We lease equipment to restaurants and canteens that are short of waiting staff.
They want a self-driving delivery robot that carries dishes from the kitchen to the table, where guests or staff unload it.

1. We need 3,000 a year, at a middle price.
2. It has three levels for dishes, 10 kg on each. Customers must be able to change to four levels, 40 kg in all. Each level offers a free surface of 400 x 330 mm. Dishes are up to 175 mm tall with three levels and 130 mm with four.
3. It turns round in a 700 mm aisle. Limits are 600 x 600 mm in plan, 1,400 mm in height and 60 kg empty.
4. It drives at 1.2 m/s on the level and climbs 5 degree ramps fully loaded. Floors are uneven by up to 5 mm, and soup must stay in the bowl.
5. It stops from driving speed within 0.7 m. An emergency stop to IEC 60204-1, category 1, must cut the drives whatever the software does. A touch at the front must also stop it.
6. It works 15 hours on a charge and recharges within the 9 hours of closing, by itself or by lead.
7. Staff choose the table on the robot. It finds its way by our infrared ceiling markers, already fitted, which it must see within 60 degrees of the vertical all round.
8. Dishes are taken from the front. The rear half is closed to hands, but staff must see what is left.
9. People lean on it: 150 N down on the edge of the lowest level, and 150 N sideways at the top with the base held.
10. It works indoors, among spills and damp cloths. Whatever carries the dishes comes off without tools for washing.
11. Staff can push it aside when it has stopped.
12. Our technicians change battery, electronics and drive wheels on site, with the main frame left whole.
13. The maker is a sheet-metal firm that buys its mouldings. It has no welding shop, and assembles with hand tools and a bench press.

**Design reasoning**

Positions are from the floor under the middle of the drive axle; y runs rearward.

**Decisions**

1. **Ramp, stop and leaning guests set the loads.** Loaded mass is 52.5 + 40 = 92.5 kg. The ramp takes 92.5 x 9.81 x sin 5° = 79 N, plus 18 N of rolling drag at 2%: 97 N. Braking at 1.2 m/s² stops the robot in 1.2²/(2 x 1.2) = 0.6 m.

2. **Two driven wheels amidships, to turn in 700 mm.** The robot turns about a point midway between them. The farthest corner is the guard's, at √(170² + 215²) + 49 = 323 mm, so it sweeps 646 mm. A tricycle with its fixed axle at the rear castors' line, y = 165, would swing its nose 433 mm from the axle and need over 860 mm.

3. **Hub motors, so that it can be pushed.** Each wheel needs 97/2 x 0.0825 = 4.0 N m on the ramp; the motor gives 4 rated and 10 peak. A geared motor would be smaller, but its ratio multiplies drag when staff push, and it adds noise. If all 900 N came on one wheel, the 6202 bearing would carry 900 x 20/33.5 = 540 N and the 6203 the rest. The axle would see 900 x 36 = 32 N m where the clamp begins: about 94 MPa in C45 steel.

4. **Springs at all six wheels.** Six rigid wheels would leave a driver hanging over a dip. Each hub wheel therefore trails on a milled arm. Its 59 N spring gives 59 x 130/85 = 90 N at the tyre; with about 30 N of wheel and arm, the pair carries 240 N. A 5 mm dip takes off 9.8 N/mm x 5 = 49 N and leaves 71 N a tyre. Four bought castors have polyurethane springs, preloaded to 70 N at 30 N/mm. With 40 kg they sink about 3 mm of their 8, and the tyres then carry 295 N. Driving presses the arms down by 77.6/85 = 0.91 of the thrust, so the climb needs a friction of 97/(295 + 88) = 0.25. Braking relieves them, and the stop needs about 0.44 on the level and 0.54 down the ramp.

5. **A base of two plates instead of a welded frame.** A 6 mm bottom plate and a 4 mm deck are bolted to four 20 mm posts. The pillar feet bolt down over the same posts, so mast loads go straight into them.

6. **Two pillars that lean back by 9 degrees.** On a single rear column, 150 N at a tray's front edge and 98 N of dishes put about 94 N m on one joint. Between two pillars the worst case is 62 N m, shared by two brackets. The lean puts the head's front at y = -38, so about 220 mm of the top tray is open ahead of it; upright pillars would leave 100. The cores are 20 x 60 mm aluminium extrusions. A 150 N shove is shared through the crossbar: 75 N x 866 mm on 3,080 mm³ at the foot screws gives 21 MPa.

7. **Five heights for three or four trays.** Stations at steps of 0, 2, 3, 4 and 6 times 90 mm give a pitch of 270 or 180 mm. Clear height is 242 mm between three trays, about 200 under the head, 181 under the guard's roof and 152 between four. The lean moves the brackets 14.3 mm a step, so the steel carrier has slots for every station. Each tray is held from below by four captive thumb screws.

8. **A see-through guard round the rear half.** One 4 mm smoked acrylic sheet, bent to a U, is screwed to the carriers. Without a roof, a hand could reach the top tray from above, behind the head. A flat sheet of the same acrylic is therefore cemented on the guard's top edge. It clears 175 mm dishes by 6 mm and runs over 20 mm in under the head.

9. **Seeing feet, table edges and ceiling.** A laser scanner looks through a slot 176 mm above the floor, with two stereo cameras below it. A depth camera looks up by 38 degrees for table tops, which the scanner's level beam misses. The marker camera lies level in the head, close under its window. The touch screen is on the head's slanted front.

10. **Stopping past the software.** The stop button on the head opens a relay loop. The drivers brake first; after 1.3 to 2.6 s the relays cut supply and enable. A contact strip in the hollow bumper opens the same loop. There is no holding brake yet, which leaves the robot pushable.

11. **Spills run off outside.** Brow and rear skirt reach up behind the top shell's lip. The service hatch closes on a foam seal.

12. **Power and cables.** The battery is 48 V, 12 Ah. The charger gives 3 A through a rear socket or contacts underneath. Motor leads leave through the hollow axles. Head supply and stop loop climb the left pillar, data cables the right, tied behind the cores.

**Making**

- Shells and trays: ABS, injection moulded, mostly 3 mm thick. 3,000 a year carries the moulds.
- Skirts, brow and bumper: their moulds shut at under 1 degree along the long level edges, so those faces must be hardened and kept up.
- Castor, tray and angle brackets: 12,000, 18,000 and 9,000 a year, so they are stamped. Other sheet parts are laser-cut and mostly bent.
- Hub drums and covers: die-cast, with turned bearing seats. The tyre is vulcanised on.
- Bought: castors, motor parts, bearings, battery, computer, sensors, screen and switches.

**Assembly**

1. Castors, drive units, dock contacts and battery box go on the bottom plate.
2. Boards and sensors follow, then posts and deck.
3. Pillar feet and cores are bolted on, the battery slides in, and skirts and brow are fitted.
4. The top shell comes down along both cores; then hatch, head and pillar covers.
5. Brackets, carriers, trays and guard come last.

For service, the battery slides out rearward once the rear skirt and one bracket are off. Boards lie under the hatch, below the lowest tray. A wheel comes out sideways after both skirts, the hatch and its axle cap.

**Check against the brief**

1. Volume: suited to these processes. Price: not costed; parts, moulds and assembly must be added up before release.
2. Levels: met. The floor is at least 365 mm wide and 455 mm long behind the hand notch; heights are as in decision 7. With four levels, only the top and bottom carriers hold the guard.
3. Size: met, 519 x 535 x 1,256 mm, sweeping 646 mm. Mass: 52.5 kg by budget, to be weighed.
4. Speed: met, 139 rpm x π x 0.165 m/60 = 1.2 m/s. Ramp: met for short climbs. The fourth level itself adds about 3 kg, which brings the torque to 4.1 N m, just over the rated 4 but well under the peak of 10. If the changes below bring the robot to 60 kg empty, that level included, it becomes (60 + 40) x 9.81 x (sin 5° + 0.02) x 0.0825/2 = 4.3 N m; long climbs need motors rated for at least that. Soup over 5 mm joints: to be tested.
5. Stop: 0.6 m on the level, which leaves 0.1/1.2 = 0.08 s for sensing and reaction. That isn't shown: the delay must be worked out, and the whole stop tested on wet floors. On ramps it brakes at only 0.5 m/s², so the controller holds speed there to 0.6 m/s; from 1.2 m/s the relays could drop before it stands. Emergency stop: met by the circuit on the level; missed on a ramp, where the robot creeps downhill once the drives are cut. Spring-applied brakes on both drive wheels, with a hand release for pushing, must hold it there. Only 2 mm is free between hub and arm, so they need the wheels farther out, on longer axles whose strength is to be checked. Touch: met up to 0.1 m/s, from which it stops in 6 of the bumper's 8 mm; missed above that, where scanner and cameras must slow the robot first. That must not hang on software alone: a safety-rated scanner must open the stop loop itself, at a higher price. Its field must shrink with the wheels' measured speed, or the robot could never reach a table, and the nose must make room for it: such scanners are 80 mm high or more, the present one 49.
6. Running time: missed. 576 Wh at a mean 40 W gives 14.4 hours, and the new brakes and scanner will draw about 15 W more, by estimate. A 20 Ah pack must replace it: 20 x 48/55 = 17.5 hours when new, for about 2 kg more. Once faded to 86% it gives only 15 and must be changed. With the same cells it is 230 x 20/12 = 383 mm long and needs a longer box. Only about 290 mm is free between the sensor plate's posts and the dock contacts, so the base has to be laid out anew round it. Charging: met by lead, 12 Ah/3 A = 4 hours (6.7 with 20 Ah) plus the final taper, for which 2.3 of the 9 hours remain; by itself to be tested, as the floor station is still to be designed.
7. Table choice: met, on the 7 inch touch screen. Marker view: met on level floors. Joints and braking tilt the robot by about 1 degree each, so ramps need a lens of at least 2 x (60 + 5 + 2) = 134 degrees, on the short side of its picture too; the camera has 140. As the head leans, the foremost ray passes the window at 67 + 9 = 76 degrees from its axis. The rim, 14 mm out, clears that ray if it starts no more than 14/tan 76° = 3.5 mm under the window; a rim 12 mm out would allow 3.0. The lens's front lies 2.2 mm under. How far behind its front the lens gathers the light is to be checked.
8. Guard: met at the sides and back, and from above by the roof. The gap of 15 to 20 mm between roof and head is too low for a hand. Sight of what is left: met, through the clear smoked sheet and the open front.
9. Leaning: the cores hold, at 21 MPa against about 170 at yield. The feet's bends see 55 MPa if the load spreads over all 300 mm, and more locally: to be tested. With 10 kg also on the tray, the bracket screws come close to slipping: to be tested.
10. Washing: met, each tray lifts off once its thumb screws are undone by hand. Spills: to be tested.
11. Pushing aside: to be tested. With the power off the motors are shorted and let it move only slowly, and it must be pushed well below the head. Once it has brakes, one spring-return lever must free both wheels while staff push.
12. Service: met, though a wheel change is long.
13. No welding: met. Hand tools and bench press: met, as the maker's joints are screwed, pressed, snapped or glued, and a few leads soldered by hand.

Weak spots: switched off or emergency-stopped on a ramp, the robot rolls slowly, so it must not be left there. Standing free and empty, it tips at about 515 x 0.205/1.10 = 96 N sideways at the head. A forward push of about 35 N there, by estimate, lifts the rear castors. Guests lean on it standing free too, so its wheels must stand farther out and low ballast go in, within 600 mm and 60 kg with the fourth level on, and the base needs rounder corners to turn in 700 mm still. With the drive wheels 40 mm farther out that gives at most 60 x 9.81 x 0.245/1.10 = 131 N sideways, so a label on the head must also warn against leaning. With four full levels the castors then sink (7.5 + 40) x 9.81/(4 x 30 + 2 x 9.8) = 3.3 of their 8 mm; a 5 mm joint can use up the other 4.7, so they need more travel or stiffer springs, and the soup test must be made at that weight.

The model that follows doesn't yet have the brakes with their release lever, the safety-rated scanner, the 20 Ah pack, the stronger motors, the altered castors, the label against leaning, or the wider stance with its ballast and rounder corners. I hold back its release until they are made.

design.py (build123d, millimetres) builds the pieces and their assembly, and ends with product, the parts list, where each made piece names the folder of its shop programs. Its other words: bodies: what moves as one, the first standing still; joins: how the copies of a body hold; joints: a tree, each at 0 in the pose drawn; loose: taken away before the rest moves; stops: copies that meet at the end of a range; rolls: how it runs on the floor; springs: their two ends; order: each copy with the way it comes from, and how far; show: about six seconds of the product at work; along: threaded on before the wire is fixed; carries: the load of its use; yearly: how many are made in a year; spec: the ratings, loads, sizes and flows of such a product; drives: what moves each axis; tools: tool points with their payload; harnesses: wires and cables with their ends, holds and runs, cut to length. Part 1 of 4:

FILE: design.py
"""Restaurant tray robot: a sprung base on two hub wheels and four castors, two leaning pillars, three trays and a head."""

import functools
import math

from build123d import *


SIDES = (1, -1)  # the robot's left is +x, its front -y
HAND = {1: "left", -1: "right"}
WALL = 3  # moulded shells
DRAFT = 1
COVE = WALL / 2  # inside corners between their walls
SEAM = 0.4  # gap between two shells
FAR = 700  # cutters reach this far
TIGHT, SEAT_TIGHT = 0.01, 0.028  # shafts over the bores of bearings and stator (k6), and turning aluminium seats under the bearings' rings (N7)
CLEAR = {3: 3.4, 4: 4.5, 5: 5.5, 6: 6.6, 8: 9}  # ISO 273 clearance holes
CLINCH = {4: (5.4, 7.9, 2), 6: (8.7, 11, 4)}  # self-clinching nuts: hole, body, height
BUTTON_HEAD = {3: (5.7, 1.65), 4: (7.6, 2.2), 5: (9.5, 2.75), 6: (10.5, 3.3)}  # ISO 7380
WASHER_T, LARGE_WASHER_T, LOCK_WASHER_T = 0.8, 1, 0.9  # M4: ISO 7089, ISO 7093, DIN 127
STUD_D, GROMMET, SWITCH_CUT = 4.2, (12, 8, 16), (28.7, 22)  # holes of board standoffs; grommets' hole, bore and flange; the rocker's cut-out

# Base skin
WAIST_Y = -85  # the widest place, where the skirts part
FRONT_PLAN = [(1, 0), (0.993, 0.4), (0.985, 0.76), (0.81, 0.98), (0.43, 1), (0, 1)]  # Bezier poles of a quarter of the plan
REAR_PLAN = [(1, 0), (0.988, 0.49), (0.93, 0.83), (0.81, 1), (0.59, 1), (0, 1)]
BASE_HALF, BASE_FRONT, BASE_REAR = 254, -261, 265
BASE_ROWS = [  # half width, front y, rear y, height at the front, height at the rear
    (241, -248, 250, 28, 28), (247, -253.5, 257, 55, 54), (251, -257.5, 261.5, 88, 83), (253.3, -260, 264, 123, 112), (253.8, -260.6, 264.6, 157, 140),
    (253.4, -258.5, 264.3, 186, 162), (252.9, -252, 263.9, 209, 178), (252.4, -239, 263.5, 230, 192), (251.9, -221, 262.7, 247, 204),
    (250, -205, 260.5, 257, 214), (245, -191, 255, 263, 221.5), (235, -176, 244, 266, 226.5), (221, -158, 227, 265.3, 229.2)]
SEAM_LINE = [(-290, 184), (-257, 193), (-215, 209), (-160, 231), (WAIST_Y, 241), (-30, 235), (35, 216), (100, 193), (180, 169), (260, 156), (290, 153)]  # y, z
SKIRT_Z = 34  # lower edge at the waist; it rises toward both ends
LAP, LIP, LAP_PLAY = 3, 1.5, 0.15  # brow and rear skirt reach up behind the top shell's lip, so spills run off outside
FINS, FIN_DROP = [(70, 260, 0), (179, 233, -40), (240, 70, -85), (245, 0, -90)], 1  # they back the skirt's tongue: x, y, angle
SKIRT_LUGS, LUG_W, LUG_EDGE = {-1: [(224, -133)], 1: [(55, 233), (211, 105)]}, 36, 8  # screws under the bottom plate, of the front and the rear skirt
BROW_SCREWS, BROW_LUG_T, BROW_RELIEF = [(80, -240), (190, -208)], 2.2, 247.8  # screws on the deck; x of the wings' inner faces
LUG_PLAY, LUG_SEAT = 0.2, 0.3  # a lug's tip stands off its plate, and with the draft its washer does by a little more
SLOT_Z, SLOT_H, SLOT_END = 176, 14, -126
COVER_D, COVER_Z, COVER_X, COVER_WALL = 164, 144, 259.5, 2.5
COVER_PEGS, PEG_D, PEG_RIB, PEG_HOLE = (105, 160), 8.2, 1.2, 10.4  # heights and sizes of the ribbed pegs
FLAP_W, FLAP_H, FLAP_Y, FLAP_Z = 102, 42, 267, 178
FLAP_NOTCH_LEAN = 3  # the sides of its notch in the top shell, along which the mould's halves shut
FINGER_NOTCH = (24, 8)
BUMPER_ROWS = [  # height and inset from the base's plan; then how much it swells toward the nose, to stand 8 ahead of the skirt
    (31, 14, 0), (33, 5, 3), (38, 0, 4.5), (46, -2.5, 4.8), (54, -1.5, 4.5), (59, 2, 2.5), (61, 8, 0)]
BUMPER_ROOM = [(33.5, 12, 0), (35, 6, 3), (39.3, 1.7, 4.5), (46, -0.5, 4.8), (53.3, 0.4, 4.5), (57.5, 3.3, 2.5), (59, 8, 0)]  # its hollow
BUMPER_FOOT, BUMPER_RIB = 2, 2.5  # flanges that are bonded to the skirt, and the rib that presses the strip
STRIP_Z, STRIP_T, STRIP_END = (40, 55), 3, WAIST_Y - 45  # contact strip
STRIP_SOCKET = (0, -243, STRIP_Z[1] - 4.5)
NOSE_WINDOWS = [(-44, -234, 38, 10, -20), (44, -232, 18, 11, 90)]  # x, y, length, width, angle in plan
NOSE_TILT = 38  # the skin faces upward by this angle at the windows
NOSE, NOSE_PANE = Pos(0, -235, 226) * Rot(90 - NOSE_TILT, 0, 0), (146, 48, 1.5)  # the pane behind them
FLARE_ROWS = [  # where a pillar sweeps into the deck: middle y; x, z of the outer and the inner flank; x, y, z of the front and the rear tip; fullness
    (-106, 250, 330, 216, 330, 228, -157.4, 338.1, 228, -54.6, 321.9, 1),
    (-107, 250.3, 312, 215.4, 314, 228, -161, 318, 228, -52, 305, 1),
    (-110, 250.6, 294, 213.8, 298, 224, -166, 298, 228, -45, 288, 0.95),
    (-114, 250.9, 276, 209.5, 283, 217, -174, 281, 227, -31, 272, 0.85),
    (-118, 251.2, 258, 201.5, 270.5, 208, -186, 266, 225, -2, 259, 0.7),
    (-121, 251.5, 240, 188.5, 263, 197, -202, 251, 221, 45, 248, 0.54),
    (-122, 251.6, 222, 170, 256, 186, -216, 232, 214, 95, 236, 0.44),
    (-120, 250.6, 204, 160, 230, 177, -222, 208, 208, 120, 212, 0.4),
    (-116, 249, 186, 156, 186, 170, -224, 186, 206, 126, 186, 0.35)]
TOP_WALL = 3.3
HATCH_W, HATCH_L, HATCH_R, HATCH_Y, HATCH_GAP = 280, 322, 30, 33, 0.6  # flush in the top shell, under the lowest tray
HATCH_RIM, HATCH_SEAT, HATCH_DEPTH, HATCH_LEDGE, HATCH_SEAL = 10, 11, 12, 22, (6, 3)  # depths of its rim, its wells and the shell's ledge; the ledge's width
HATCH_SCREWS, WELL_FLOOR = [(124, 85), (70, 145)], 2.5  # from its middle

# Pillars and head, in the mast's frame: z along the pillars, from the foot of their covers
LEAN = 9
MAST_Y, MAST_Z = -106, 330
MAST = Pos(0, MAST_Y, MAST_Z) * Rot(-LEAN, 0, 0)
PILLAR_IN, PILLAR_PART, PILLAR_OUT = 216, 228, 250  # x of the inner face, the covers' seam and the outer face
PILLAR_DEPTH, PILLAR_L = 104, 765
PILLAR_PLAY = 0.8  # at each end of the covers, which grow more than the cores when warm
ARCH_Z, ARCH_R = 796, 24
ARCH_ROWS = [(-8, -0.1), (38, 0.8), (48, 4), (70, 16)]  # distance from the middle, and how much the arch opens there
ARCH_ROOM_END = (58, 7.2)  # inside the front shell its second slope runs on into the wall
HEAD_ROWS = [  # height, half width, width of the rounded side, front y, rear y, crown of the back, y of the seam
    (PILLAR_L, 250, 22, -52, 52, 2, 0), (785, 250, 22, -52, 52, 2, 0), (803, 250, 23, -51, 53, 3, 1), (820, 249.5, 25, -43.5, 57, 5, 7),
    (840, 249, 28, -29, 63, 8, 18), (860, 247, 31, -14.5, 70, 10, 30), (880, 242, 34, 0, 77, 12, 42), (898, 232, 37, 13, 83, 14, 53),
    (913, 214, 40, 24, 88.5, 13.5, 62), (925, 188, 42, 32.5, 93, 11, 68), (934, 157, 44, 39, 96, 7.5, 71.5), (940, 124, 46, 44, 97, 4.5, 72.6),
    (944, 90, 47, 49, 96, 2, 73), (946, 56, 48, 54, 93, 0.2, 73)]

# Trays
TRAY_L = 515
TRAY_Z, TRAY_PITCH, TRAYS = 366, 270, 3  # underside of the lowest
TRAY_SIDE_H, TRAY_END_H = 28, 11
TRAY_FLOOR = (197, 186, 248)  # half width at the front and at the rear, half length
TRAY_FLARE = (0.73, 0.86)  # the rim's run for each mm of height, at the sides and at the ends
TRAY_CORNER, NOTCH_W, NOTCH_DEPTH = 58, 220, 36
GUARD_T, GUARD_IN, GUARD_REAR, GUARD_R, GUARD_Z = 4, 215, 260, 45, (364, 1092)
ROOF_FRONT = [(205, 50, 8), (GUARD_IN + GUARD_T, 74, 8)]  # the guard's roof narrows where it runs in under the head

TRAY_RIB_H, TRAY_RIBS, TRAY_RIB_PITCH, TRAY_RIB_END, TRAY_CROSS_RIB, TRAY_SCREWS = 9, 13, 27.5, 230, 185, (275, 280)
PAD_T = 1.5
STATIONS = (0, 2, 3, 4, 6)  # heights for three or four trays, in steps of a third of the pitch
STATION_STEP, STATION_Z, SPACER_D, SPACER_SHANK = TRAY_PITCH / 3, TRAY_Z - 23, 10, 7
STATION_HOLE, STATION_SLOT = 12, 2  # in the pillar covers; the end stations' holes are longer by the slot
STATION_SHIFT = STATION_STEP * math.tan(math.radians(LEAN))
STATION_SCREWS, STATION_STUDS = (1.5, -1.5), (2.5, -2.5)  # from the pillar's middle, in shifts
CARRIER_T, CARRIER_L, CARRIER_EAR, CARRIER_EAR_L, CARRIER_LIP, CARRIER_FLOAT = 2, 340, 27, 284, 14, 1
LEDGE_Z, LEDGE_L, LEDGE_IN, LEDGE_STUD_X = -TRAY_RIB_H - CARRIER_T, 90, 189, 199  # a tray bracket's ledge, from the tray's underside
GUARD_SCREWS, GUARD_SCREW_Z = (65, 120), 9  # y, and height over the tray's underside
RETAINER_HOLE, RETAINER_H = 8, 8.2  # the captive thumb screws' ferrules
TRIVET, POT, DISH_Y = (225, 45), (230, 75), 10

# Chassis
PLATE_Z, PLATE_T = 40, 6
PLATE_TOP = PLATE_Z + PLATE_T
PLATE_OUTLINE = [  # x, y, corner radius, with a bay for a hub wheel
    (110, -238), (215, -186, 10), (215, -141, 3), (231, -141, 6), (232, -89, 6), (178, -89, 6), (178, 89, 6),
    (219, 89, 6), (218, 113, 6), (202, 113, 3), (198, 200, 60), (138, 241, 90)]
DECK_Z, DECK_T = 184, 4
DECK_TOP = DECK_Z + DECK_T
DECK_OUTLINE = [(152, -248, 170), (239, -187, 80), (247, -60, 100), (233, 100, 200), (185, 222, 30), (128, 222, 8), (128, -58, 12), (78, -58, 8), (78, -120, 12)]
POST_D, POST_X, POST_Y, POST_THREAD = 20, 192, 112, 18
SHELL_STUD, SHELL_BOSS, STANDOFF_L = (123, -110), (150, 205), 40  # fixings of the top shell
CASTOR_D, CASTOR_W, CASTOR_H, CASTOR_TRAIL, CASTOR_HOLES, CASTOR_PLATE = 65, 22, 88, 20, 46, 60
LINK_PIVOT, LINK_STOP, LINK_W, LINK_SWING = (-18, 38), (-13, 68), 30, 12  # y, z of a castor's link pins; the swing lifts its wheel by 8
CUSHION_D, CUSHION_Y, CUSHION_Z = 20, (-37, -17), 60  # its polyurethane spring, between fork and link
FRONT_CASTOR, FRONT_HAT_TURN, REAR_CASTOR = (133, -181), 22, (115, 165)
CASTOR_ROOM, HAT_T, HAT_FOOT, HAT_BOLTS = 57, 3, 82, (147, 28)
SHELF_Z = CASTOR_H + HAT_T + STANDOFF_L  # underside of the battery lid and the sensor plate
HAT_STUDS = (45, 20)  # inboard of, and before and behind the swivel
SENSOR_STUDS = [(68, -145), (42, -185)]
SKIRT_BRACKET_X, SKIRT_BRACKET_Y, SKIRT_BOLT_Y, SKIRT_BOSSES = 32, 236, 218, (72, 112)
ANGLE_T, ANGLE_W = 3, 40
STAY_X, STAY_BOLT_X, STAY_BOLTS, STAY_W, STAY_TIP = 247, 232, 24, 72, 24
THIN = 2  # stays, camera brackets and battery box

# Hub wheel: z along the axle, outward from the middle of the tyre
TRACK, WHEEL_D, TYRE_W, TREAD, RIM_D, RIM_HALF = 410, 165, 45, 30, 132, 19
AXLE_Z = WHEEL_D / 2
TYRE_KEYS, TYRE_KEY = (-4, 7), (5, 1.5)  # z, width and depth of the drum's grooves, which the rubber fills
MAGNET_D, MAGNET_BORE, MAGNET_Z, STATOR_D, STATOR_Z = 120, 108, (-13, 9), 107, (-12, 8)
OUTER_BEARING, INNER_BEARING, BALL_D = (15, 35, 11, 8), (17, 40, 12, -26), 6  # ISO 15 sizes 6202 and 6203, sealed, clearance C3: bore, outside, width, and z
WAVE_WASHER, SLIDING = (18.6, 15.3, 0.25, 1), 0.012  # outside, bore, sheet and working height; the 6202 floats on the axle (g6)
SEAL = (17, 30, 7, -34)  # DIN 3760 lip seal
AXLE_D, AXLE_FLATS, AXLE_END, AXLE_BORE, AXLE_SHOULDER = 16, 14, -76, 8.5, -35
STATOR_SEAT, COLLAR_D, KEY = 20, 23, (6, 14, -4)  # DIN 6885 key: width, length, z
CIRCLIP_Z, CIRCLIP_GROOVE = 4, (19, 1.3)  # DIN 471, against the stator's hub
CIRCLIP_T, CIRCLIP_BACK, CIRCLIP_LUG, CIRCLIP_GAP, CIRCLIP_EYE = 1.2, 2.6, 4, 3.6, 2
KEY_DEPTH, LEAD_HOLE, LEAD_HOLE_Z, BORE_END, HUB_THREAD, HUB_COVER_D, HUB_COVER_T = 3.5, 6.5, -10, -8, 8, 134, 3
LEAD_SPOT = (8, 10)  # spot face for the leads' hole: diameter, and its floor's distance along the hole from the axis
STATOR_TEETH, MAGNET_POLES, YOKE_BORE, WEB_Z, ENCODER_D = 27, 30, 72, (-9, -5), 52
ENCODER_X, ENCODER_HOLE = 2 - ENCODER_D / 2, 7  # the head, and its leads' way through the stator's web
EDGE_BREAK = 0.5  # cast chamfers on the cover's rim and at the mouth of the seal's seat
HUB_WALL, HUB_SCREWS, HUB_PCD, HUB_CAP_Z, HUB_SPIGOT, SPIGOT_PLAY = 4, 6, 126, 24, 3, 0.05

# Suspension: the body stands on four castors with polyurethane springs, 346 apart fore and aft, and each hub wheel trails on a sprung arm.
# The tyres carry 240 N of the empty robot; with 40 kg aboard it sinks by 3 and they carry 295 N. The drivers brake at 1.2 m/s2 at most (0.5 on a slope),
# which pitches the loaded robot by 1 degree; with 30 kg the rear castors stay down to 2.6 m/s2, and to 1.5 if all of it stands 100 forward.
ARM_X, ARM_W, ARM_Z, ARM_Y = 149, 40, (66, 89.2), (-99, 62)
PIVOT_Y, PIVOT_Z, PIN_D, BUSH_D, BUSH_L = -85, 77.6, 10, 12, 10
FORK_T, FORK_GAP, FORK_Y, FORK_EYE = 3, 42.6, (-18, 42), 13  # y from the pivot
FORK_BOLTS, FORK_PINS, SPRING_PIN = (18, 30), 48, (3, 10)
PIN_GRIP = FORK_GAP + 2 * FORK_T + 0.6
PIN_L, PIN_PLAY, PIN_HEAD, CLIP_GROOVE = PIN_GRIP + 4, 0.05, (14, 3), (8, 1.1)
AXLE_SLOT = AXLE_D + 0.1
CAP_T, CAP_L, CAP_BOLTS = 8, 48, (22, 30)
SPRING_Y, SPRING_D, SPRING_WIRE, SPRING_COILS, SPRING_L, SPRING_FREE, SPRING_SEAT, ROD_HOLE = 45, 24, 2.2, 5.5, 55, 69, 3, 13
SPRING_Z = ARM_Z[1] - SPRING_SEAT
SWING, BUMP_L, DROOP_T = 5, 43, 8  # the tyre rises and falls 7.4 mm

# Electrics in the base
BATTERY, BATTERY_PAD, GLIDE, GLIDE_X, FELT = (96, 230, 74), 5.5, (15, 200, 6), 32, (15, 100, 4)
BOX_W, BOX_L, BOX_FLANGE, BOX_END_H, BOX_BOLTS, LID_BOLTS = 102, 224, 72, 70, (28, 160), (128, 208)
LID_HALF, LID_FRONT, PANEL_Y, PANEL_HALF, PANEL_TOP = 88, -121, 236, 56, 200
LID_WING, LID_WING_Y = 110, (-36, 52)  # under the driver boards
SWITCH_X, SOCKET_X, FLAP_MAGNET_X, LID_GROMMET = 17, -18, 42, (61, 203)
BOARD_T, BOARD_CORNER, BOARD_LIFT, COMPUTER_LIFT = 1.6, 2, 10, 5
BOARD_Z = SHELF_Z + BOARD_LIFT
POWER_BOARD, POWER_Y, POWER_HOLES = (164, 100), 106, [(x, y) for x in (-77, 0, 77) for y in (-45, 45)]
DRIVER_BOARD, DRIVER_AT, DRIVER_HOLES = (104, 80), (55, 8), [(x, y) for x in (-47, 47) for y in (-35, 35)]
COMPUTER, COMPUTER_Y, COMPUTER_BOLTS = (100, 72, 28), -76, (112, 36)
SOCKET_MOUTH = {"USB-A": (13, 6), "RJ45": (11.9, 6.9), "JST XH 4": (12.4, 5.8), "JST XH 2": (7.4, 5.8), "JST PH 4": (10, 4.5), "JST PH 2": (6, 4.5), "JST XA 2": (7.3, 6.4)}
COMPUTER_PORTS = {  # plug, place and way out
    "supply": ("JST XH 4", (0, 26, 28), (0, 0, 1)), "screen": ("RJ45", (-32, 22, 28), (0, 0, 1)), "label camera": ("USB-A", (-32, 0, 28), (0, 0, 1)),
    "depth camera": ("USB-A", (30, -20, 28), (0, 0, 1)), "scanner": ("JST PH 4", (20, -36, 17), (0, -1, 0)),
    "left stereo camera": ("USB-A", (50, -24, 17), (1, 0, 0)), "right stereo camera": ("USB-A", (-50, -24, 17), (-1, 0, 0)),
    "left speaker": ("JST PH 2", (50, 6, 17), (1, 0, 0)), "right speaker": ("JST PH 2", (-50, 6, 17), (-1, 0, 0))}
TIE_MOUNT, CORE_TIE_Z, DECK_TIE, BAR_TIE_X = (12.5, 3.2), range(-50, 800, 135), (140, -36, 60), 180
BUMPER_TIE_AT = [(-20, -170, 30), (-66, -105, 0), (-66, 55, 0)]  # x, y and angle on the bottom plate
UNIT_THREAD, SWITCH_TABS, STOP_TABS, FOAM = 6, (0, 10), 4.5, (60, 20, 8)
SENSOR_T, LIDAR_Y, LIDAR_W, LIDAR_H, LIDAR_BOLTS = 3, -205, 56, 49, 44
STEREO, STEREO_AT, STEREO_YAW, STEREO_BOLTS = (30, 16, 18), (104, -236), 30, 20
STEREO_Z = SHELF_Z - STEREO[2] / 2
STEREO_WINDOW = (125, 60, 13)  # x, width, height: both lenses see from 15 degrees inward to 75 outward
DEPTH_CAMERA, DEPTH_LENS, DEPTH_BEND_Y, DEPTH_REACH, DEPTH_BOLTS, DEPTH_FOOT_Y = (108, 20, 20), (6, 1), -196, 41, 50, -179
LINER_T, LINER_REAR, LINER_WALL, LINER_BOSSES = 2.5, -124, [(40, -170), (255, -127)], [(60, -146), (150, -134)]
SPEAKER_AT, SPEAKER_W, SPEAKER_BOLTS = (102, -42), 40, 33
DOCK_Y, DOCK_CARRIER, DOCK_CONTACT, DOCK_X, DOCK_PITCH, DOCK_BOLTS, DOCK_SINK = 185, (62, 92, 5), (22, 52, 4), 15, 15, 74, 9.2
DOCK_SLEEVE, DOCK_SLEEVE_HOLE, DOCK_RING_T = (8, 4.3, 8), 8.4, 0.8  # outside, bore and length of the brass sleeve from a contact to its ring terminal
DOCK_RING_Z = PLATE_Z - DOCK_CARRIER[2] + DOCK_SLEEVE[2]

# Mast
FOOT_T, FOOT_IN, FOOT_BOLTS, FOOT_BOLT_Y = 5, 175, (-118, -82), 16
DOWEL, FOOT_DOWELS = (5, 16), (-124, -62)  # ISO 2338 m6 in reamed H7 holes: they set each pillar's lean, to 0.5 at the crossbar
DOWEL_SLOT = 1  # in the foot the upper one has an H7 slot, longer by this toward the lower one
CORE_X, CORE, CORE_VOID, CORE_VOID_Y, CORE_Z = 230, (20, 60), (8, 20), 16, (-132, 800)
CORE_IN, CORE_OUT = CORE_X - CORE[0] / 2, CORE_X + CORE[0] / 2
COVER_SCREWS, COVER_PAD, COVER_SPIGOT, COVER_RIB = (110, 365, 700), 13, 4, 44
COVER_HOLES, COVER_SLOT = (9, 7.2, 9), 1  # in the core: the middle one locates the covers, which shrink and grow from there
BAR_T, BAR_Z, BAR_Y, BAR_TOP, BAR_HALF, BAR_LEG, BAR_BOLTS, BAR_BOLT_Z = 3, 806, (-16, 34), 834, 165, 32, (1, 17), 784
HEAD_FRONT, HEAD_LOW, HEAD_HIGH, HEAD_MEET = (130, 824), (152, 824), (152, 890), 38  # x and z of the head's screws, y where the upper bosses meet
FACE_TILT, FACE_Z, GLASS, LCD, BOARD_POSTS = 36, 878, (230, 116, 1.8), (165, 98, 5), (140, 44)
PANEL_BOARD, PANEL_BOARD_Z = (150, 54), -12
PANEL_PORTS = {"data": ("RJ45", (-75, 0, -18.5), (-1, 0, 0)), "supply": ("JST XH 2", (75, 0, -16), (1, 0, 0))}
FACE = Pos(0, 0, FACE_Z) * Rot(90 - FACE_TILT, 0, 0)  # the glass's seat; z points out
BACK = Pos(0, 87, 877) * Rot(-114, 0, 0)  # the stop button's seat; z points out
STOP_HOLE, STOP_PANEL = 16.5, 2
WELL_PLUG, WELL_PLUG_Y = (9.4, 5), (59, 84)  # size, and y in the lower and upper screw wells
EYE_Y, EYE_Z, EYE_D, EYE_T = 73, 944.5, 34, 1.5  # window of the label camera
EYE = Pos(0, EYE_Y + 2, 928.5) * Rot(LEAN, 0, 0)  # the label camera lies level, its lens close under the window
EYE_W, EYE_BOLTS, EYE_FOOT = 30, 20, (-30, -44)

UP = (Align.CENTER, Align.CENTER, Align.MIN)
DOWN = (Align.CENTER, Align.CENTER, Align.MAX)


def tan(degrees):
    return math.tan(math.radians(degrees))


def pillar_y(z):
    """The pillars' middle at a height above the floor."""
    return MAST_Y + (z - MAST_Z) * tan(LEAN)


def slab(x=(-FAR, FAR), y=(-FAR, FAR), z=(-FAR, 2 * FAR)):
    return Solid.make_box(x[1] - x[0], y[1] - y[0], z[1] - z[0], Plane((x[0], y[0], z[0])))


def both_sides(corners):
    """Corners on the left, then their mirror images on the right."""
    return [*corners, *[(-c[0], *c[1:]) for c in corners[::-1]]]


def outline(corners):
    """A flat face from corners (x, y) or (x, y, radius)."""
    arcs = []
    for before, corner, after in zip([corners[-1], *corners], corners, [*corners[1:], corners[0]]):
        at, r = Vector(corner[:2]), corner[2] if len(corner) > 2 else 0
        a, b = (Vector(before[:2]) - at).normalized(), (Vector(after[:2]) - at).normalized()
        half = math.radians(a.get_angle(b)) / 2
        arcs.append((at + a * r / math.tan(half), at + (a + b).normalized() * (r / math.sin(half) - r), at + b * r / math.tan(half)) if r else (at,))
    edges = [Edge.make_three_point_arc(*arc) for arc in arcs if len(arc) == 3]
    face = Face(Wire(edges + [Edge.make_line(p[-1], q[0]) for p, q in zip(arcs, arcs[1:] + arcs[:1])]))
    return face if face.normal_at().Z > 0 else -face


def bent(line, t, r=None):
    """The section of a sheet of thickness t, bent along this middle line with the inside radius r."""
    r, points = r or t, [Vector(p) for p in line]
    ways = [(b - a).normalized() for a, b in zip(points, points[1:])]
    flanks = {1: [], -1: []}
    for at, a, b in zip(points, ways[:1] + ways, ways + ways[-1:]):
        mitre, turn = Vector(0, 0, 1).cross(a + b) / (1 + a.dot(b)), a.cross(b).Z
        for side, flank in flanks.items():
            corner = at + mitre * side * t / 2
            flank.append((corner.X, corner.Y, 0 if abs(turn) < 1e-6 else r if turn * side > 0 else r + t))
    return outline(flanks[-1] + flanks[1][::-1])


def taper(at, way, d, length, draft=0.5):
    """A round boss or core pin that starts with diameter d and grows by its draft."""
    return Solid.make_cone(d / 2, d / 2 + length * tan(draft), length, Plane(at, z_dir=way))


def drafted(plane, width, height, r, depth, draft=DRAFT):
    """A rounded rectangle that grows by its draft along the plane's normal."""
    def section(z):
        more = z * tan(draft)
        return plane.offset(z) * outline(both_sides([(width / 2 + more, s * (height / 2 + more), r + more) for s in (-1, 1)])).outer_wire()
    return Solid.make_loft([section(0), section(depth)], ruled=True)


def round_end(body, end, r=COVE):
    """A body with the edges of its lowest (0) or highest (-1) face rounded."""
    return body.fillet(r, body.faces().sort_by(lambda f: f.normal_at().Z)[end].edges())


def across(edges):
    """A side profile, given at x = -FAR, drawn right across the robot."""
    return Solid.extrude(Face(Wire(edges)), (2 * FAR, 0, 0))


def side_lines(points):
    return [Edge.make_line((-FAR, *a), (-FAR, *b)) for a, b in zip(points, points[1:])]


def wedge(points):
    return across(side_lines([*points, points[0]]))


def faired(rows):
    """Twice as many rows, on a smooth curve that they guide."""
    fine = [rows[0]]
    for a, b, c in zip(rows, rows[1:], rows[2:]):
        fine += [[(p + q) / 2 for p, q in zip(a, b)], [(p + 6 * q + r) / 8 for p, q, r in zip(a, b, c)]]
    return fine + [[p + (q - p) * f for p, q in zip(*rows[-2:])] for f in (0.5, 0.75, 0.9, 1)]


def inward(profile, wall):
    """A rising profile of (distance out, height), moved into the material by wall."""
    moved = []
    for k, (out, z) in enumerate(profile):
        (out0, z0), (out1, z1) = profile[max(k - 1, 0)], profile[min(k + 1, len(profile) - 1)]
        run = math.hypot(out1 - out0, z1 - z0)
        moved.append((out - wall * (z1 - z0) / run, z + wall * (out1 - out0) / run))
    return moved


def plan(half, front, rear, z_front, z_rear):
    """The base's outline, in a plane that may slope from front to rear."""
    def pole(side, u, y):
        return side * half * u, y, z_front + (z_rear - z_front) * (y - front) / (rear - front)
    quarters = ((1, FRONT_PLAN, front, 1), (-1, FRONT_PLAN, front, -1), (-1, REAR_PLAN, rear, 1), (1, REAR_PLAN, rear, -1))
    return Wire([Edge.make_bezier(*[pole(side, u, WAIST_Y + (end - WAIST_Y) * v) for u, v in poles[::way]]) for side, poles, end, way in quarters])


def level_plan(z, inset, nose=0):
    return plan(BASE_HALF - inset, BASE_FRONT + inset - nose, BASE_REAR - inset, z, z)


@functools.cache
def base_body(wall=0):
    """The base's skin, or what lies deeper than wall under it."""
    rows = faired(BASE_ROWS)
    sides = inward([(r[0], (2 * r[3] + r[4]) / 3) for r in rows], wall)
    fronts = inward([(-r[1], r[3]) for r in rows], wall)
    rears = inward([(r[2], r[4]) for r in rows], wall)
    return Solid.make_loft([plan(s[0], -f[0], r[0], f[1], r[1]) for s, f, r in zip(sides, fronts, rears)])


def quarter(flank, tip, full=1, way=1):
    """A quarter of a pillar's section, from the middle of a flank to an edge; it leaves both with draft."""
    near, corner, flat = 0.3 + 0.45 * full, 0.72 + 0.25 * full, full**12
    poles = [(1, 0, 0), (1 - 0.04 * near * full, near, 0.15), (corner, corner, 0.6), (near, 1 - 0.008 * near, 0.95), (0, 1, 1)]
    return Edge.make_bezier(*[(tip[0] + (flank[0] - tip[0]) * u, flank[1] + (tip[1] - flank[1]) * v, flank[2] + (tip[2] - flank[2]) * (w + (v - w) * flat))
                              for u, v, w in poles[::way]])


def oval(outer, front, inner, rear, full=1):
    return Wire([quarter(outer, front, full), quarter(inner, front, full, -1), quarter(inner, rear, full), quarter(outer, rear, full, -1)])


def pillar_section(z, wall=0):
    edge = PILLAR_DEPTH / 2 - wall
    return oval((PILLAR_OUT - wall, 0, z), (PILLAR_PART, -edge, z), (PILLAR_IN + wall, 0, z), (PILLAR_PART, edge, z))


@functools.cache
def flare_body(wall=0):
    rows = [FLARE_ROWS[-1], *faired(FLARE_ROWS)[-4:0:-1]]
    inners = inward([(-r[3], r[4]) for r in rows], wall)
    fronts = inward([(-r[6], r[7]) for r in rows], wall)
    rears = inward([(r[9], r[10]) for r in rows], wall)
    sections = []
    for k, ((y, x, z, _, _, front_x, _, _, rear_x, _, _, full), i, f, r) in enumerate(zip(rows, inners, fronts, rears)):
        zi, zf, zr = (i[1], f[1], r[1]) if k else (z, z, z)
        sections.append(oval((x - wall, y, z), (front_x, -f[0], zf), (-i[0], y, zi), (rear_x, r[0], zr), full))
    return Solid.make_loft([*sections, MAST * pillar_section(0, wall)])


@functools.cache
def deck_body(wall=0, more=0):
    """The base with both flares, whose wall may be thicker by more."""
    flare = flare_body(wall + more)
    return base_body(wall).fuse(flare, flare.mirror(Plane.YZ))


def seam_edge(lift=0):
    return Edge.make_spline([Vector(-FAR, y, z + lift) for y, z in SEAM_LINE])


def under_seam(lift=0):
    """All that lies below the wavy line between skirts and top shell."""
    first, last = ((y, z + lift) for y, z in (SEAM_LINE[0], SEAM_LINE[-1]))
    return across([seam_edge(lift), *side_lines([last, (FAR, last[1]), (FAR, -FAR), (-FAR, -FAR), (-FAR, first[1]), first])])


@functools.cache
def head_half(way, wall=0):
    """The front (-1) or rear (1) half of the head's skin; with a wall, the room in it, which runs past the rim and the legs' ends."""
    rows = faired(HEAD_ROWS)
    profile = inward([(r[1], r[0]) for r in rows], wall)
    sections = []
    for k, ((half, z), (_, skin_half, side, front, rear, crown, seam)) in enumerate(zip(profile, rows)):
        below, above = rows[max(k - 1, 0)], rows[min(k + 1, len(rows) - 1)]
        rise = above[0] - below[0]
        slope = min((above[3] - below[3]) / rise, 1) if way < 0 else max((above[4] + above[5] - below[4] - below[5]) / rise, -1)
        y = (front if way < 0 else rear) + slope * (z - rows[k][0]) - way * wall * math.hypot(1, slope)
        x, mid, z = skin_half - side, seam - way * wall, z - wall * (k == 0)
        fall = Pos(0, seam, z) * Rot(-way * 1.5 * DRAFT * k / len(rows), 0, 0) * Pos(0, -seam, 0)  # the top falls away from the seam
        sections.append(fall * Wire([
            quarter((half, mid, 0), (x, y, 0)), Edge.make_bezier((x, y, 0), (0, y + (1 + way) * crown, 0), (-x, y, 0)),
            quarter((-half, mid, 0), (-x, y, 0), way=-1), Edge.make_line((-half, mid, 0), (half, mid, 0))]))
    half = Solid.make_loft(sections).cut(arch(way, wall))
    if not wall:
        return half
    broad = max(half.faces(), key=lambda f: way * f.normal_at().Y * f.area)
    return half.fillet(COVE, [e for e in broad.edges() if PILLAR_L < (e @ 0.5).Z < ARCH_Z + ARCH_R])  # along the arch


def arch(way, wall=0):
    """The opening under one half of the head."""
    sections = []
    for y, more in [*ARCH_ROWS[:2], ARCH_ROOM_END] if wall and way < 0 else ARCH_ROWS:
        half, top, r = PILLAR_IN + wall + more, ARCH_Z + wall + more, ARCH_R + wall + more
        sections.append(Plane.XZ.offset(-way * y) * outline(both_sides([(half, PILLAR_L - 20, 0), (half, top, r)])).outer_wire())
    return Solid.make_loft(sections, ruled=True)


def tray_outline(z, inset=0):
    """The tray's outline at a height above its underside, with the hand notch in front."""
    front, rear = (half + z * TRAY_FLARE[0] - inset for half in TRAY_FLOOR[:2])
    end, r = TRAY_FLOOR[2] + z * TRAY_FLARE[1] - inset, TRAY_CORNER + z * TRAY_FLARE[0] - inset
    runs = [[(0, NOTCH_DEPTH - end), (NOTCH_W / 5, NOTCH_DEPTH - end), (NOTCH_W / 5, -end), (NOTCH_W / 2, -end)], [(NOTCH_W / 2, -end), (front - r, -end)],
            [(front - r, -end), (front, -end), (front, r - end)], [(front, r - end), (rear, end - r)], [(rear, end - r), (rear - 2, end), (rear - r, end)]]
    runs += [[(rear - r, end), (r - rear, end)], *[[(-x, y) for x, y in run[::-1]] for run in runs[::-1]]]
    return Wire([(Edge.make_line if len(run) == 2 else Edge.make_bezier)(*[(x, y, z) for x, y in run]) for run in runs])


def tray_body(wall=0):
    return Solid.make_loft([tray_outline(z, 1.27 * wall) for z in (wall, TRAY_SIDE_H + 4 + wall)], ruled=True)


def over_tray_rim(drop=0):
    """All that lies above the arc of the rim."""
    end = TRAY_L / 2 + 40
    low = TRAY_SIDE_H - (TRAY_SIDE_H - TRAY_END_H) * (2 * end / TRAY_L) ** 2 - drop
    arc = Edge.make_three_point_arc((-FAR, -end, low), (-FAR, 0, TRAY_SIDE_H - drop), (-FAR, end, low))
    return across([arc, *side_lines([(end, low), (FAR, low), (FAR, FAR), (-FAR, FAR), (-FAR, low), (-end, low)])])


# ---------------------------------------------------------------- moulded shells of the base


def shell_bosses():
    """Where the top shell's bosses end: in front on standoffs, behind on the deck."""
    return [(s * x, y, z) for (x, y), z in ((SHELL_STUD, DECK_TOP + STANDOFF_L), (SHELL_BOSS, DECK_TOP)) for s in SIDES]


def nose_windows():
    return [drafted(Plane(Pos(x, y, 205) * Rot(0, 0, angle)), length - 1, width - 1, width / 2 - 1, 60) for x, y, length, width, angle in NOSE_WINDOWS]


def fin(x, y, angle):
    """A rib inside the top shell that reaches down past the seam, with a gap that takes the skirt's tongue from below."""
    low = min(seam_edge().positions([k / 200 for k in range(200)]), key=lambda p: abs(p.Y - y)).Z - FIN_DROP
    rib = drafted(Plane(Pos(x, y, low) * Rot(0, 0, angle)), 1.3, 10, 0.4, 80, 0.5)
    return rib.cut((rib & under_seam(LAP + 2 * SEAM)).cut(Pos(0, 0, -LAP - FIN_DROP) * base_body(WALL + SEAM))) & deck_body(LIP)


def hatch_place():
    """The hatch's middle, on the flat slope of the top shell."""
    _, front, rear, high, low = BASE_ROWS[-1]
    slope = (low - high) / (rear - front)
    return Pos(0, HATCH_Y, high + slope * (HATCH_Y - front)) * Rot(math.degrees(math.atan(slope)), 0, 0)


def hatch_outline(inset):
    return outline(both_sides([(HATCH_W / 2 - inset, s * (HATCH_L / 2 - inset), HATCH_R - inset) for s in (-1, 1)]))


def hatch_body(inset, top, bottom, draft=0.6):
    """An outline of the hatch between two depths under the skin; its walls stand upright, and narrow downward by the draft."""
    return Solid.make_loft([Pos(0, 0, -depth) * hatch_place() * hatch_outline(inset + depth * tan(draft)).outer_wire() for depth in (bottom, top)], ruled=True)


def hatch_screws(depth):
    """The points on the hatch's screws at a depth under the skin."""
    return [tuple((Pos(0, 0, -depth) * hatch_place() * Pos(*at)).position) for x, y in HATCH_SCREWS for at in grid(2 * x, 2 * y)]


def make_hatch():
    """Its rim presses a foam seal by a third, when its eight wells are screwed down on the shell's inserts."""
    with BuildPart() as hatch:
        add(hatch_body(0, 0, HATCH_RIM, -0.6))
        add(round_end(hatch_body(COVER_WALL, WALL, HATCH_DEPTH, -0.6), -1), mode=Mode.SUBTRACT)
        for x, y, z in hatch_screws(HATCH_SEAT):
            add(taper((x, y, z), (0, 0, 1), 12.2, HATCH_SEAT - WALL / 2))
            add([taper((x, y, z + WELL_FLOOR), (0, 0, 1), 8.5, HATCH_SEAT), taper((x, y, z - 1), (0, 0, 1), CLEAR[4], 5)], mode=Mode.SUBTRACT)
    return hatch.part


def make_hatch_seal():
    with BuildPart() as seal:
        with BuildSketch():
            add(hatch_outline(0))
            add(hatch_outline(HATCH_SEAL[0]), mode=Mode.SUBTRACT)
        extrude(amount=HATCH_SEAL[1])
    return seal.part


def flap_notch():
    low, top = FLAP_Z - FLAP_H, FLAP_Z + FLAP_H / 2 + SEAM
    section = outline(both_sides([(FLAP_W / 2 + (top - low) * tan(FLAP_NOTCH_LEAN), low), (FLAP_W / 2, top, 12)]))
    return Solid.extrude(Plane.XZ.offset(-PANEL_Y) * section, (0, 50, 0))


def make_top_shell():
    with BuildPart() as shell:
        add(deck_body())
        add(deck_body(TOP_WALL), mode=Mode.SUBTRACT)
        add(under_seam(SEAM), mode=Mode.SUBTRACT)
        add(deck_body(LIP) & under_seam(LAP + SEAM), mode=Mode.SUBTRACT)
        add([copy for rib in [fin(*at) for at in FINS] for copy in (rib, rib.mirror(Plane.YZ))])
        for at in shell_bosses():
            add(taper(at, (0, 0, 1), 9, 60) & base_body(WALL / 2))
            add(taper(at, (0, 0, 1), 5, 60, -0.5) & base_body(TOP_WALL + 0.5), mode=Mode.SUBTRACT)
        add(round_end(hatch_body(-HATCH_GAP - WALL, 1, HATCH_DEPTH + WALL), 0, COVE + WALL))  # sunk ledge for the hatch
        ceiling = max(shell.faces().filter_by(GeomType.PLANE), key=lambda f: -f.normal_at().Z * Face(f.outer_wire()).area)
        fillet(ceiling.inner_wires().sort_by(SortBy.LENGTH)[-1].edges(), COVE)
        add([round_end(hatch_body(-HATCH_GAP, -1, HATCH_DEPTH), 0), hatch_body(HATCH_LEDGE, 0, 2 * HATCH_DEPTH, 0)], mode=Mode.SUBTRACT)
        for seat, tip in zip(hatch_screws(HATCH_SEAT), hatch_screws(HATCH_SEAT + 11.5)):  # blind bosses for the inserts
            add([taper(seat, (0, 0, -1), 10, 2), taper(tip, (0, 0, 1), 9.8, 9)])
            add(taper(seat, (0, 0, -1), 5, 9.5, -0.5), mode=Mode.SUBTRACT)
        add([*nose_windows(), flap_notch()], mode=Mode.SUBTRACT)
    return shell.part


def make_nose_pane():
    """Bonded under both windows of the nose, so that spills stay outside."""
    with BuildPart() as pane:
        add(drafted(Plane.XY.offset(8).reverse(), *NOSE_PANE[:2], 8, 25))
        add(NOSE.inverse() * base_body(TOP_WALL + 0.1), mode=Mode.INTERSECT)
        add(NOSE.inverse() * base_body(TOP_WALL + 0.1 + NOSE_PANE[2]), mode=Mode.SUBTRACT)
    return pane.part


def skirt_side(way):
    """What belongs to the front (-1) or rear (1) skirt, seen from the side."""
    split, end = WAIST_Y + way * SEAM / 2, WAIST_Y + way * 400
    return wedge([(split, SKIRT_Z), (end, SKIRT_Z + 400 * tan(0.6)), (end, 300), (split, 300)])


def screw_slots(screws, z):
    """Slots round these screws, which open toward the waist."""
    slots = []
    for x, y in both_sides(screws):
        way, r = math.copysign(1, y), CLEAR[4] / 2
        slots.append(Solid.extrude(Pos(x, y, z - 8) * outline(both_sides([(r, way * r, r - 0.2), (r + 0.5, -way * (LUG_EDGE + 1))])), (0, 0, 16)))
    return slots


def skirt(way, upto):
    """The front (-1) or rear (1) skirt. Its lugs lie under the bottom plate and run on into the wall, so the core draws."""
    t = WALL if way < 0 else 4 * WALL  # the rear ones end flush with the lower edge
    tips = [(s * (x + LUG_W / 2 - LUG_EDGE), y - way * LUG_EDGE, PLATE_Z - t / 2 - LUG_PLAY) for x, y in SKIRT_LUGS[way] for s in SIDES]
    lugs = [drafted(Plane(tip, (1, 0, 0), (0, way, 0)), LUG_W, t, 1, 130, 0.5) for tip in tips]
    room = base_body(WALL).cut(*lugs)
    if way < 0:  # the thin lugs are rounded into the wall, as ribs are
        walls = room.faces().filter_by(GeomType.BSPLINE).sort_by(SortBy.AREA)[-4:]
        room = room.fillet(COVE / 2, [e for face in walls for root in face.inner_wires() for e in root.edges()])
    with BuildPart() as shell:
        add(base_body() & skirt_side(way))
        add(upto, mode=Mode.INTERSECT)
        add(room, mode=Mode.SUBTRACT)
        add(screw_slots(SKIRT_LUGS[way], PLATE_Z), mode=Mode.SUBTRACT)
        with BuildSketch(Plane.YZ):  # half of each hole for the round covers' pegs
            with Locations(*[(WAIST_Y, z) for z in COVER_PEGS]):
                Circle(PEG_HOLE / 2)
        extrude(amount=FAR, both=True, mode=Mode.SUBTRACT)
    return shell.part


def beside_slot(way):
    """All that lies above (1) or below (-1) the scanner's slot, which parts the brow from the front skirt."""
    nose = SLOT_END - 180
    edge = [(y, SLOT_Z + way * SLOT_H / 2 - ((SLOT_END + nose) / 2 - y) * tan(0.6)) for y in (nose, 0)]
    return wedge([*edge, (0, way * FAR), (nose, way * FAR)])


def skirt_windows():
    """Two for the stereo cameras, and one for the socket of the contact strip."""
    x, width, height = STEREO_WINDOW
    windows = [drafted(Plane((s * x, -235, STEREO_Z), (1, 0, 0), (0, -1, 0)), width, height, 5, 40) for s in SIDES]
    return [*windows, drafted(Plane(STRIP_SOCKET, (1, 0, 0), (0, -1, 0)), 12, 9, 1, 30)]


def make_front_skirt():
    """Its upper edge bears on the slot's liner."""
    with BuildPart() as front:
        add(skirt(-1, beside_slot(-1)))
        for at in [(s * SKIRT_BRACKET_X, -SKIRT_BRACKET_Y, z) for s in SIDES for z in SKIRT_BOSSES]:
            add(taper(at, (0, -1, 0), 7, 40) & base_body(WALL / 2))
            add(taper(at, (0, -1, 0), 2.8, 40, -0.5) & base_body(WALL + 0.5), mode=Mode.SUBTRACT)
        add(skirt_windows(), mode=Mode.SUBTRACT)
    return front.part


def make_brow():
    """The band over the scanner's slot, screwed to the deck. The pillars' flares run out in it."""
    (middle, front), (corner, rear) = BROW_SCREWS
    lugs = [(0, front, 2 * middle + LUG_W), *both_sides([(corner, rear, LUG_W)])]
    with BuildPart() as brow:
        add(deck_body() & skirt_side(-1) & under_seam())
        add(deck_body(LIP + LAP_PLAY) & skirt_side(-1) & under_seam(LAP))
        add(beside_slot(1), mode=Mode.INTERSECT)
        add(deck_body(TOP_WALL, 0.5), mode=Mode.SUBTRACT)
        add(drafted(Plane((0, SLOT_END, MAST_Z), (1, 0, 0), (0, 1, 0)), 2 * BROW_RELIEF, MAST_Z, 1, 50, 0.6), mode=Mode.SUBTRACT)
        for x, y, width in lugs:
            add(drafted(Plane((x, y + LUG_EDGE, DECK_TOP + BROW_LUG_T / 2 + LUG_PLAY), (1, 0, 0), (0, -1, 0)), width, BROW_LUG_T, 0.5, 60, 0.5) & base_body(WALL - 1))
        add(screw_slots(BROW_SCREWS, DECK_TOP), mode=Mode.SUBTRACT)
    return brow.part


def make_rear_skirt():
    tongue = (base_body(LIP + LAP_PLAY) & under_seam(LAP)).cut(slab(x=(-FLAP_W / 2 - 2, FLAP_W / 2 + 2)))
    return skirt(1, under_seam() + tongue)


def liner_room(back=0):
    """What lies in front of the liner's back wall."""
    sections = [Pos(0, way * 12 * tan(DRAFT) * (1 - 2 * back / LINER_T) + back, SLOT_Z + way * 12) * outline(both_sides([*LINER_WALL, (LINER_WALL[1][0], -300)])).outer_wire() for way in (-1, 1)]
    return Solid.make_loft(sections, ruled=True)


def make_slot_liner():
    floor = SLOT_Z - SLOT_H / 2 - 0.5
    with BuildPart() as liner:
        add(Solid.make_loft([level_plan(floor - LINER_T, 4.7), level_plan(floor, 4.6), level_plan(DECK_Z, 8)], ruled=True))
        add(slab(y=(LINER_REAR, FAR)), mode=Mode.SUBTRACT)
        for room in (liner_room() & slab(z=(floor, FAR)), slab(z=(floor, DECK_Z + 1)).cut(liner_room(LINER_T))):  # before and behind the back wall
            add(round_end(room, 0, LINER_T / 2), mode=Mode.SUBTRACT)
        for x, y in both_sides(LINER_BOSSES):
            add(taper((x, y, DECK_Z), (0, 0, -1), 7, DECK_Z - floor + 1))
            add(taper((x, y, DECK_Z), (0, 0, -1), 2.8, DECK_Z - floor, -0.5), mode=Mode.SUBTRACT)
        add(taper((0, LIDAR_Y, floor - 5), (0, 0, 1), LIDAR_W, 8, DRAFT), mode=Mode.SUBTRACT)
    return liner.part


def strip_room(more=0):
    return base_body(-STRIP_T) & slab(y=(-FAR, STRIP_END + more), z=(STRIP_Z[0] - more, STRIP_Z[1] + more))


def make_bumper():
    """A hollow safety edge: a touch goes through its rib into the strip, and the rib then folds."""
    middle = sum(STRIP_Z) / 2
    room = Solid.make_loft([level_plan(*row) for row in BUMPER_ROOM]) & slab(y=(-FAR, STRIP_END))
    with BuildPart() as bumper:
        add(Solid.make_loft([level_plan(*row) for row in BUMPER_ROWS]))
        add(slab(y=(WAIST_Y - 2, FAR)), mode=Mode.SUBTRACT)
        add(room.cut(base_body(-BUMPER_FOOT), slab(z=(middle - BUMPER_RIB / 2, middle + BUMPER_RIB / 2))), mode=Mode.SUBTRACT)
        add(strip_room(0.3), mode=Mode.SUBTRACT)
        add(base_body(-0.1), mode=Mode.SUBTRACT)
    return bumper.part


def cover_profile(depth=0):
    """Half the section of a round cover, from its axis outward: a crowned disc, a groove and a raised ring."""
    r, top = COVER_D / 2, COVER_X - depth
    return [(top, 0), (top, 20, 300), (top - 1.2, r - 18), (top - 2.2, r - 15.5), (top - 0.6, r - 13), (top - 0.6, r - 1 - depth, 5 - depth), (COVER_X - 22, r - depth), (COVER_X - 22, 0)]


def make_left_round_cover():
    with BuildPart() as cover:
        axis = Axis((0, WAIST_Y, COVER_Z), (1, 0, 0))
        with BuildSketch(Plane(axis.position)):
            add(outline(cover_profile()))
            add(outline(cover_profile(COVER_WALL)), mode=Mode.SUBTRACT)
        revolve(axis=axis)
        add([base_body(-0.15), flare_body(-0.15)], mode=Mode.SUBTRACT)
        with BuildSketch(Plane.YZ.offset(COVER_X - 25)):  # the scanner's slot runs out in the cover
            add(outline([(SLOT_END + 8, SLOT_Z, 1.5), (SLOT_END - 50, SLOT_Z + 10), (SLOT_END - 50, SLOT_Z - 10)]))
        extrude(amount=30, mode=Mode.SUBTRACT)
        for z in COVER_PEGS:
            add(taper((STAY_X - 6, WAIST_Y, z), (1, 0, 0), PEG_D, COVER_X - STAY_X + 4))
            add(taper((STAY_X - 6, WAIST_Y, z), (1, 0, 0), PEG_D - 3.6, COVER_X - STAY_X + 3, -0.5), mode=Mode.SUBTRACT)
        chamfer([e for e in cover.edges().group_by(Axis.X)[0] if e.radius > PEG_D / 2 - 1], 0.8)
        for z in COVER_PEGS:
            for rib in PolarLocations(GROMMET[1] / 2, 4, 45):
                add(taper((STAY_X - 5, WAIST_Y + rib.position.X, z + rib.position.Y), (1, 0, 0), PEG_RIB, COVER_X - STAY_X + 3))
    return cover.part


def mirrored(piece):
    with BuildPart() as other:
        add(piece)
        mirror(about=Plane.YZ, mode=Mode.REPLACE)
    return other.part


def make_right_round_cover():
    return mirrored(make_left_round_cover())


def finger_notch():
    width, depth = FINGER_NOTCH
    return drafted(Plane((0, -FLAP_H / 2, 8), (1, 0, 0), (0, 0, -1)), width, 2 * depth, depth - 1, 9)


def make_flap():
    """Its face lies on z = 0; two posts carry magnets to the steel panel."""
    reach = FLAP_Y - PANEL_Y
    with BuildPart() as flap:
        add(drafted(Plane.XY, FLAP_W - 0.4, FLAP_H - 0.4, 12, 7))
        fillet(flap.edges().group_by(Axis.Z)[0], 2.5)
        add([drafted(Plane.XY.offset(COVER_WALL), FLAP_W - 5, FLAP_H - 5, 10, 7), finger_notch()], mode=Mode.SUBTRACT)
        for s in SIDES:
            add(taper((s * FLAP_MAGNET_X, 0, reach), (0, 0, -1), 9.4, reach - 1))
            add(taper((s * FLAP_MAGNET_X, 0, reach), (0, 0, -1), 5, reach - COVER_WALL, -0.5), mode=Mode.SUBTRACT)
            add(taper((s * FLAP_MAGNET_X, 0, reach - 3), (0, 0, 1), 6.1, 4), mode=Mode.SUBTRACT)
    return flap.part

# ---------------------------------------------------------------- pillar covers and head


def station_holes(steps=STATIONS):
    """The tray screws of these stations as (y, z) on the mast."""
    heights = [STATION_Z + k * STATION_STEP for k in steps]
    places = [MAST.inverse() * Pos(0, pillar_y(z) + s * STATION_SHIFT, z) for z in heights for s in STATION_SCREWS]
    return [(p.position.Y, p.position.Z) for p in places]


def pillar_body(wall=0):
    return Solid.extrude(Face(pillar_section(PILLAR_PLAY - wall, wall)), (0, 0, PILLAR_L - 2 * PILLAR_PLAY + 2 * wall))


def make_outer_pillar_cover():
    with BuildPart() as cover:
        add(pillar_body())
        add([pillar_body(WALL), slab(x=(0, PILLAR_PART + SEAM / 2))], mode=Mode.SUBTRACT)
        start = CORE_OUT - COVER_SPIGOT
        for z in COVER_SCREWS:  # a boss that enters the core, and a rib that seats on it
            add(taper((start, 0, z), (1, 0, 0), 7, PILLAR_OUT - start - WALL / 2))
            add(drafted(Plane((CORE_OUT, 0, z), (0, 1, 0), (1, 0, 0)), COVER_RIB, 1.5, 0.5, PILLAR_OUT - CORE_OUT - 2))
            add(taper((start, 0, z), (1, 0, 0), 2.8, PILLAR_OUT - start - 2.2, -0.5), mode=Mode.SUBTRACT)
    return cover.part


def make_left_inner_pillar_cover():
    with BuildPart() as cover:
        add(pillar_body())
        add([pillar_body(WALL), slab(x=(PILLAR_PART - SEAM / 2, FAR))], mode=Mode.SUBTRACT)
        add([taper((CORE_IN, 0, z), (-1, 0, 0), COVER_PAD, 2, 10) for z in COVER_SCREWS])
        with BuildSketch(Plane.YZ):
            with Locations((0, COVER_SCREWS[1])):
                Circle(CLEAR[4] / 2)
            with Locations(*[(0, z) for z in COVER_SCREWS[::2]]):
                SlotCenterToCenter(COVER_SLOT, CLEAR[4], rotation=90)
            with Locations(*station_holes(STATIONS[1:-1])):
                Circle(STATION_HOLE / 2)
            with Locations(*station_holes((STATIONS[0], STATIONS[-1]))):
                SlotCenterToCenter(STATION_SLOT, STATION_HOLE, rotation=90)
        extrude(amount=PILLAR_PART, mode=Mode.SUBTRACT)
    return cover.part


def make_right_inner_pillar_cover():
    return mirrored(make_left_inner_pillar_cover())


def eye_seat():
    """The stepped hole for the label camera's window, half in each shell."""
    return [Solid.make_cylinder(r, 20, Plane((0, EYE_Y, z))) for r, z in ((EYE_D / 2 + 0.2, EYE_Z), (EYE_D / 2 - 3, EYE_Z - 8))]


def screen_opening(width, height, r, start):
    """An outline on the glass's seat, drawn out forward as the mould opens."""
    seat = FACE * outline(both_sides([(width / 2, s * height / 2, r) for s in (-1, 1)]))
    return Solid.extrude(Pos(0, start, 0) * seat, (0, -start - 10, 0))


def make_front_head_shell():
    with BuildPart() as shell:
        add(head_half(-1))
        add(head_half(-1, WALL), mode=Mode.SUBTRACT)
        for at in [(s * x, y, z) for (x, z), y in ((HEAD_FRONT, BAR_Y[0]), (HEAD_HIGH, HEAD_MEET)) for s in SIDES]:
            depth = at[1] - (at[2] - FACE_Z) * tan(FACE_TILT)
            add(taper(at, (0, -1, 0), 7, depth + 8) & FACE * slab(z=(-FAR, -0.5)))
            add(taper(at, (0, -1, 0), 2.8, depth - 3.5, -0.5), mode=Mode.SUBTRACT)
        add(screen_opening(GLASS[0] + 1, GLASS[1] + 3.5, 12, 0), mode=Mode.SUBTRACT)
        add(screen_opening(LCD[0] + 2, LCD[1] + 8, 1, 8), mode=Mode.SUBTRACT)
        add(eye_seat(), mode=Mode.SUBTRACT)
    return shell.part


def head_wells():
    """The floors of the rear shell's four screw wells."""
    return [(s * x, y, z) for (x, z), y in ((HEAD_LOW, BAR_Y[1]), (HEAD_HIGH, HEAD_MEET)) for s in SIDES]


def rear_head_moulding():
    with BuildPart() as shell:
        add(head_half(1))
        add(head_half(1, WALL), mode=Mode.SUBTRACT)
        for x, y, z in head_wells():
            tube = taper((x, y, z), (0, 1, 0), 12, 70)
            add(tube.cut(head_half(1).cut(head_half(1, WALL / 2))).solids().sort_by(Axis.Y)[0])
            add([taper((x, y + WELL_FLOOR, z), (0, 1, 0), 8, 70), taper((x, y - 1, z), (0, 1, 0), 4.3, 5)], mode=Mode.SUBTRACT)
        add([BACK * taper((0, 0, 0), (0, 0, 1), 23, 4, 50), BACK * taper((0, 0, -STOP_PANEL), (0, 0, -1), 23, 4, 50)], mode=Mode.SUBTRACT)
        add(eye_seat(), mode=Mode.SUBTRACT)
    return shell.part


def make_rear_head_shell():
    with BuildPart() as shell:
        add(rear_head_moulding())
        with Locations(BACK):
            Cylinder(STOP_HOLE / 2, 10, mode=Mode.SUBTRACT)
    return shell.part


def make_camera_window():
    with BuildPart() as window:
        Cylinder(EYE_D / 2, EYE_T, align=UP)
    return window.part


# ---------------------------------------------------------------- trays


def grid(across_x, along_y):
    return [(sx * across_x / 2, sy * along_y / 2) for sx in SIDES for sy in SIDES]


def make_tray():
    """Its floor is closed: four thumb screws, captive in the carrier, hold it from below, and it lifts off for washing."""
    with BuildPart() as tray:
        add(tray_body())
        add([round_end(tray_body(WALL), 0), over_tray_rim()], mode=Mode.SUBTRACT)
        for x in [(k - TRAY_RIBS // 2) * TRAY_RIB_PITCH for k in range(TRAY_RIBS)]:
            short = NOTCH_DEPTH * (abs(x) < NOTCH_W / 2)
            add(drafted(Plane((x, short / 2, -TRAY_RIB_H)), 1.6, 2 * TRAY_RIB_END - short, 0.5, TRAY_RIB_H + 1))
        for s in SIDES:  # past a cross rib, the ribs run out toward the end
            add(drafted(Plane((0, s * TRAY_CROSS_RIB, -TRAY_RIB_H)), TRAY_RIBS * TRAY_RIB_PITCH - 20, 1.6, 0.5, TRAY_RIB_H + 1))
            add(wedge([(s * (TRAY_CROSS_RIB + 4), -TRAY_RIB_H), (s * (TRAY_RIB_END + 4), -1), (s * (TRAY_RIB_END + 4), -TRAY_RIB_H)]), mode=Mode.SUBTRACT)
        for x, y in grid(*TRAY_SCREWS):  # blind bosses for the inserts
            add(taper((x, y, -TRAY_RIB_H), (0, 0, 1), 9, TRAY_RIB_H + 1))
            add(taper((x, y, -TRAY_RIB_H), (0, 0, 1), 5, TRAY_RIB_H, -0.5), mode=Mode.SUBTRACT)
    return tray.part


def make_tray_pad():
    with BuildPart() as pad:
        extrude(Face(tray_outline(0, 3)), amount=PAD_T, dir=(0, 0, 1))
    return pad.part


def tyre_keys():
    return [ring(RIM_D + 2, RIM_D - 2 * TYRE_KEY[1], z, z + TYRE_KEY[0]) for z in TYRE_KEYS]
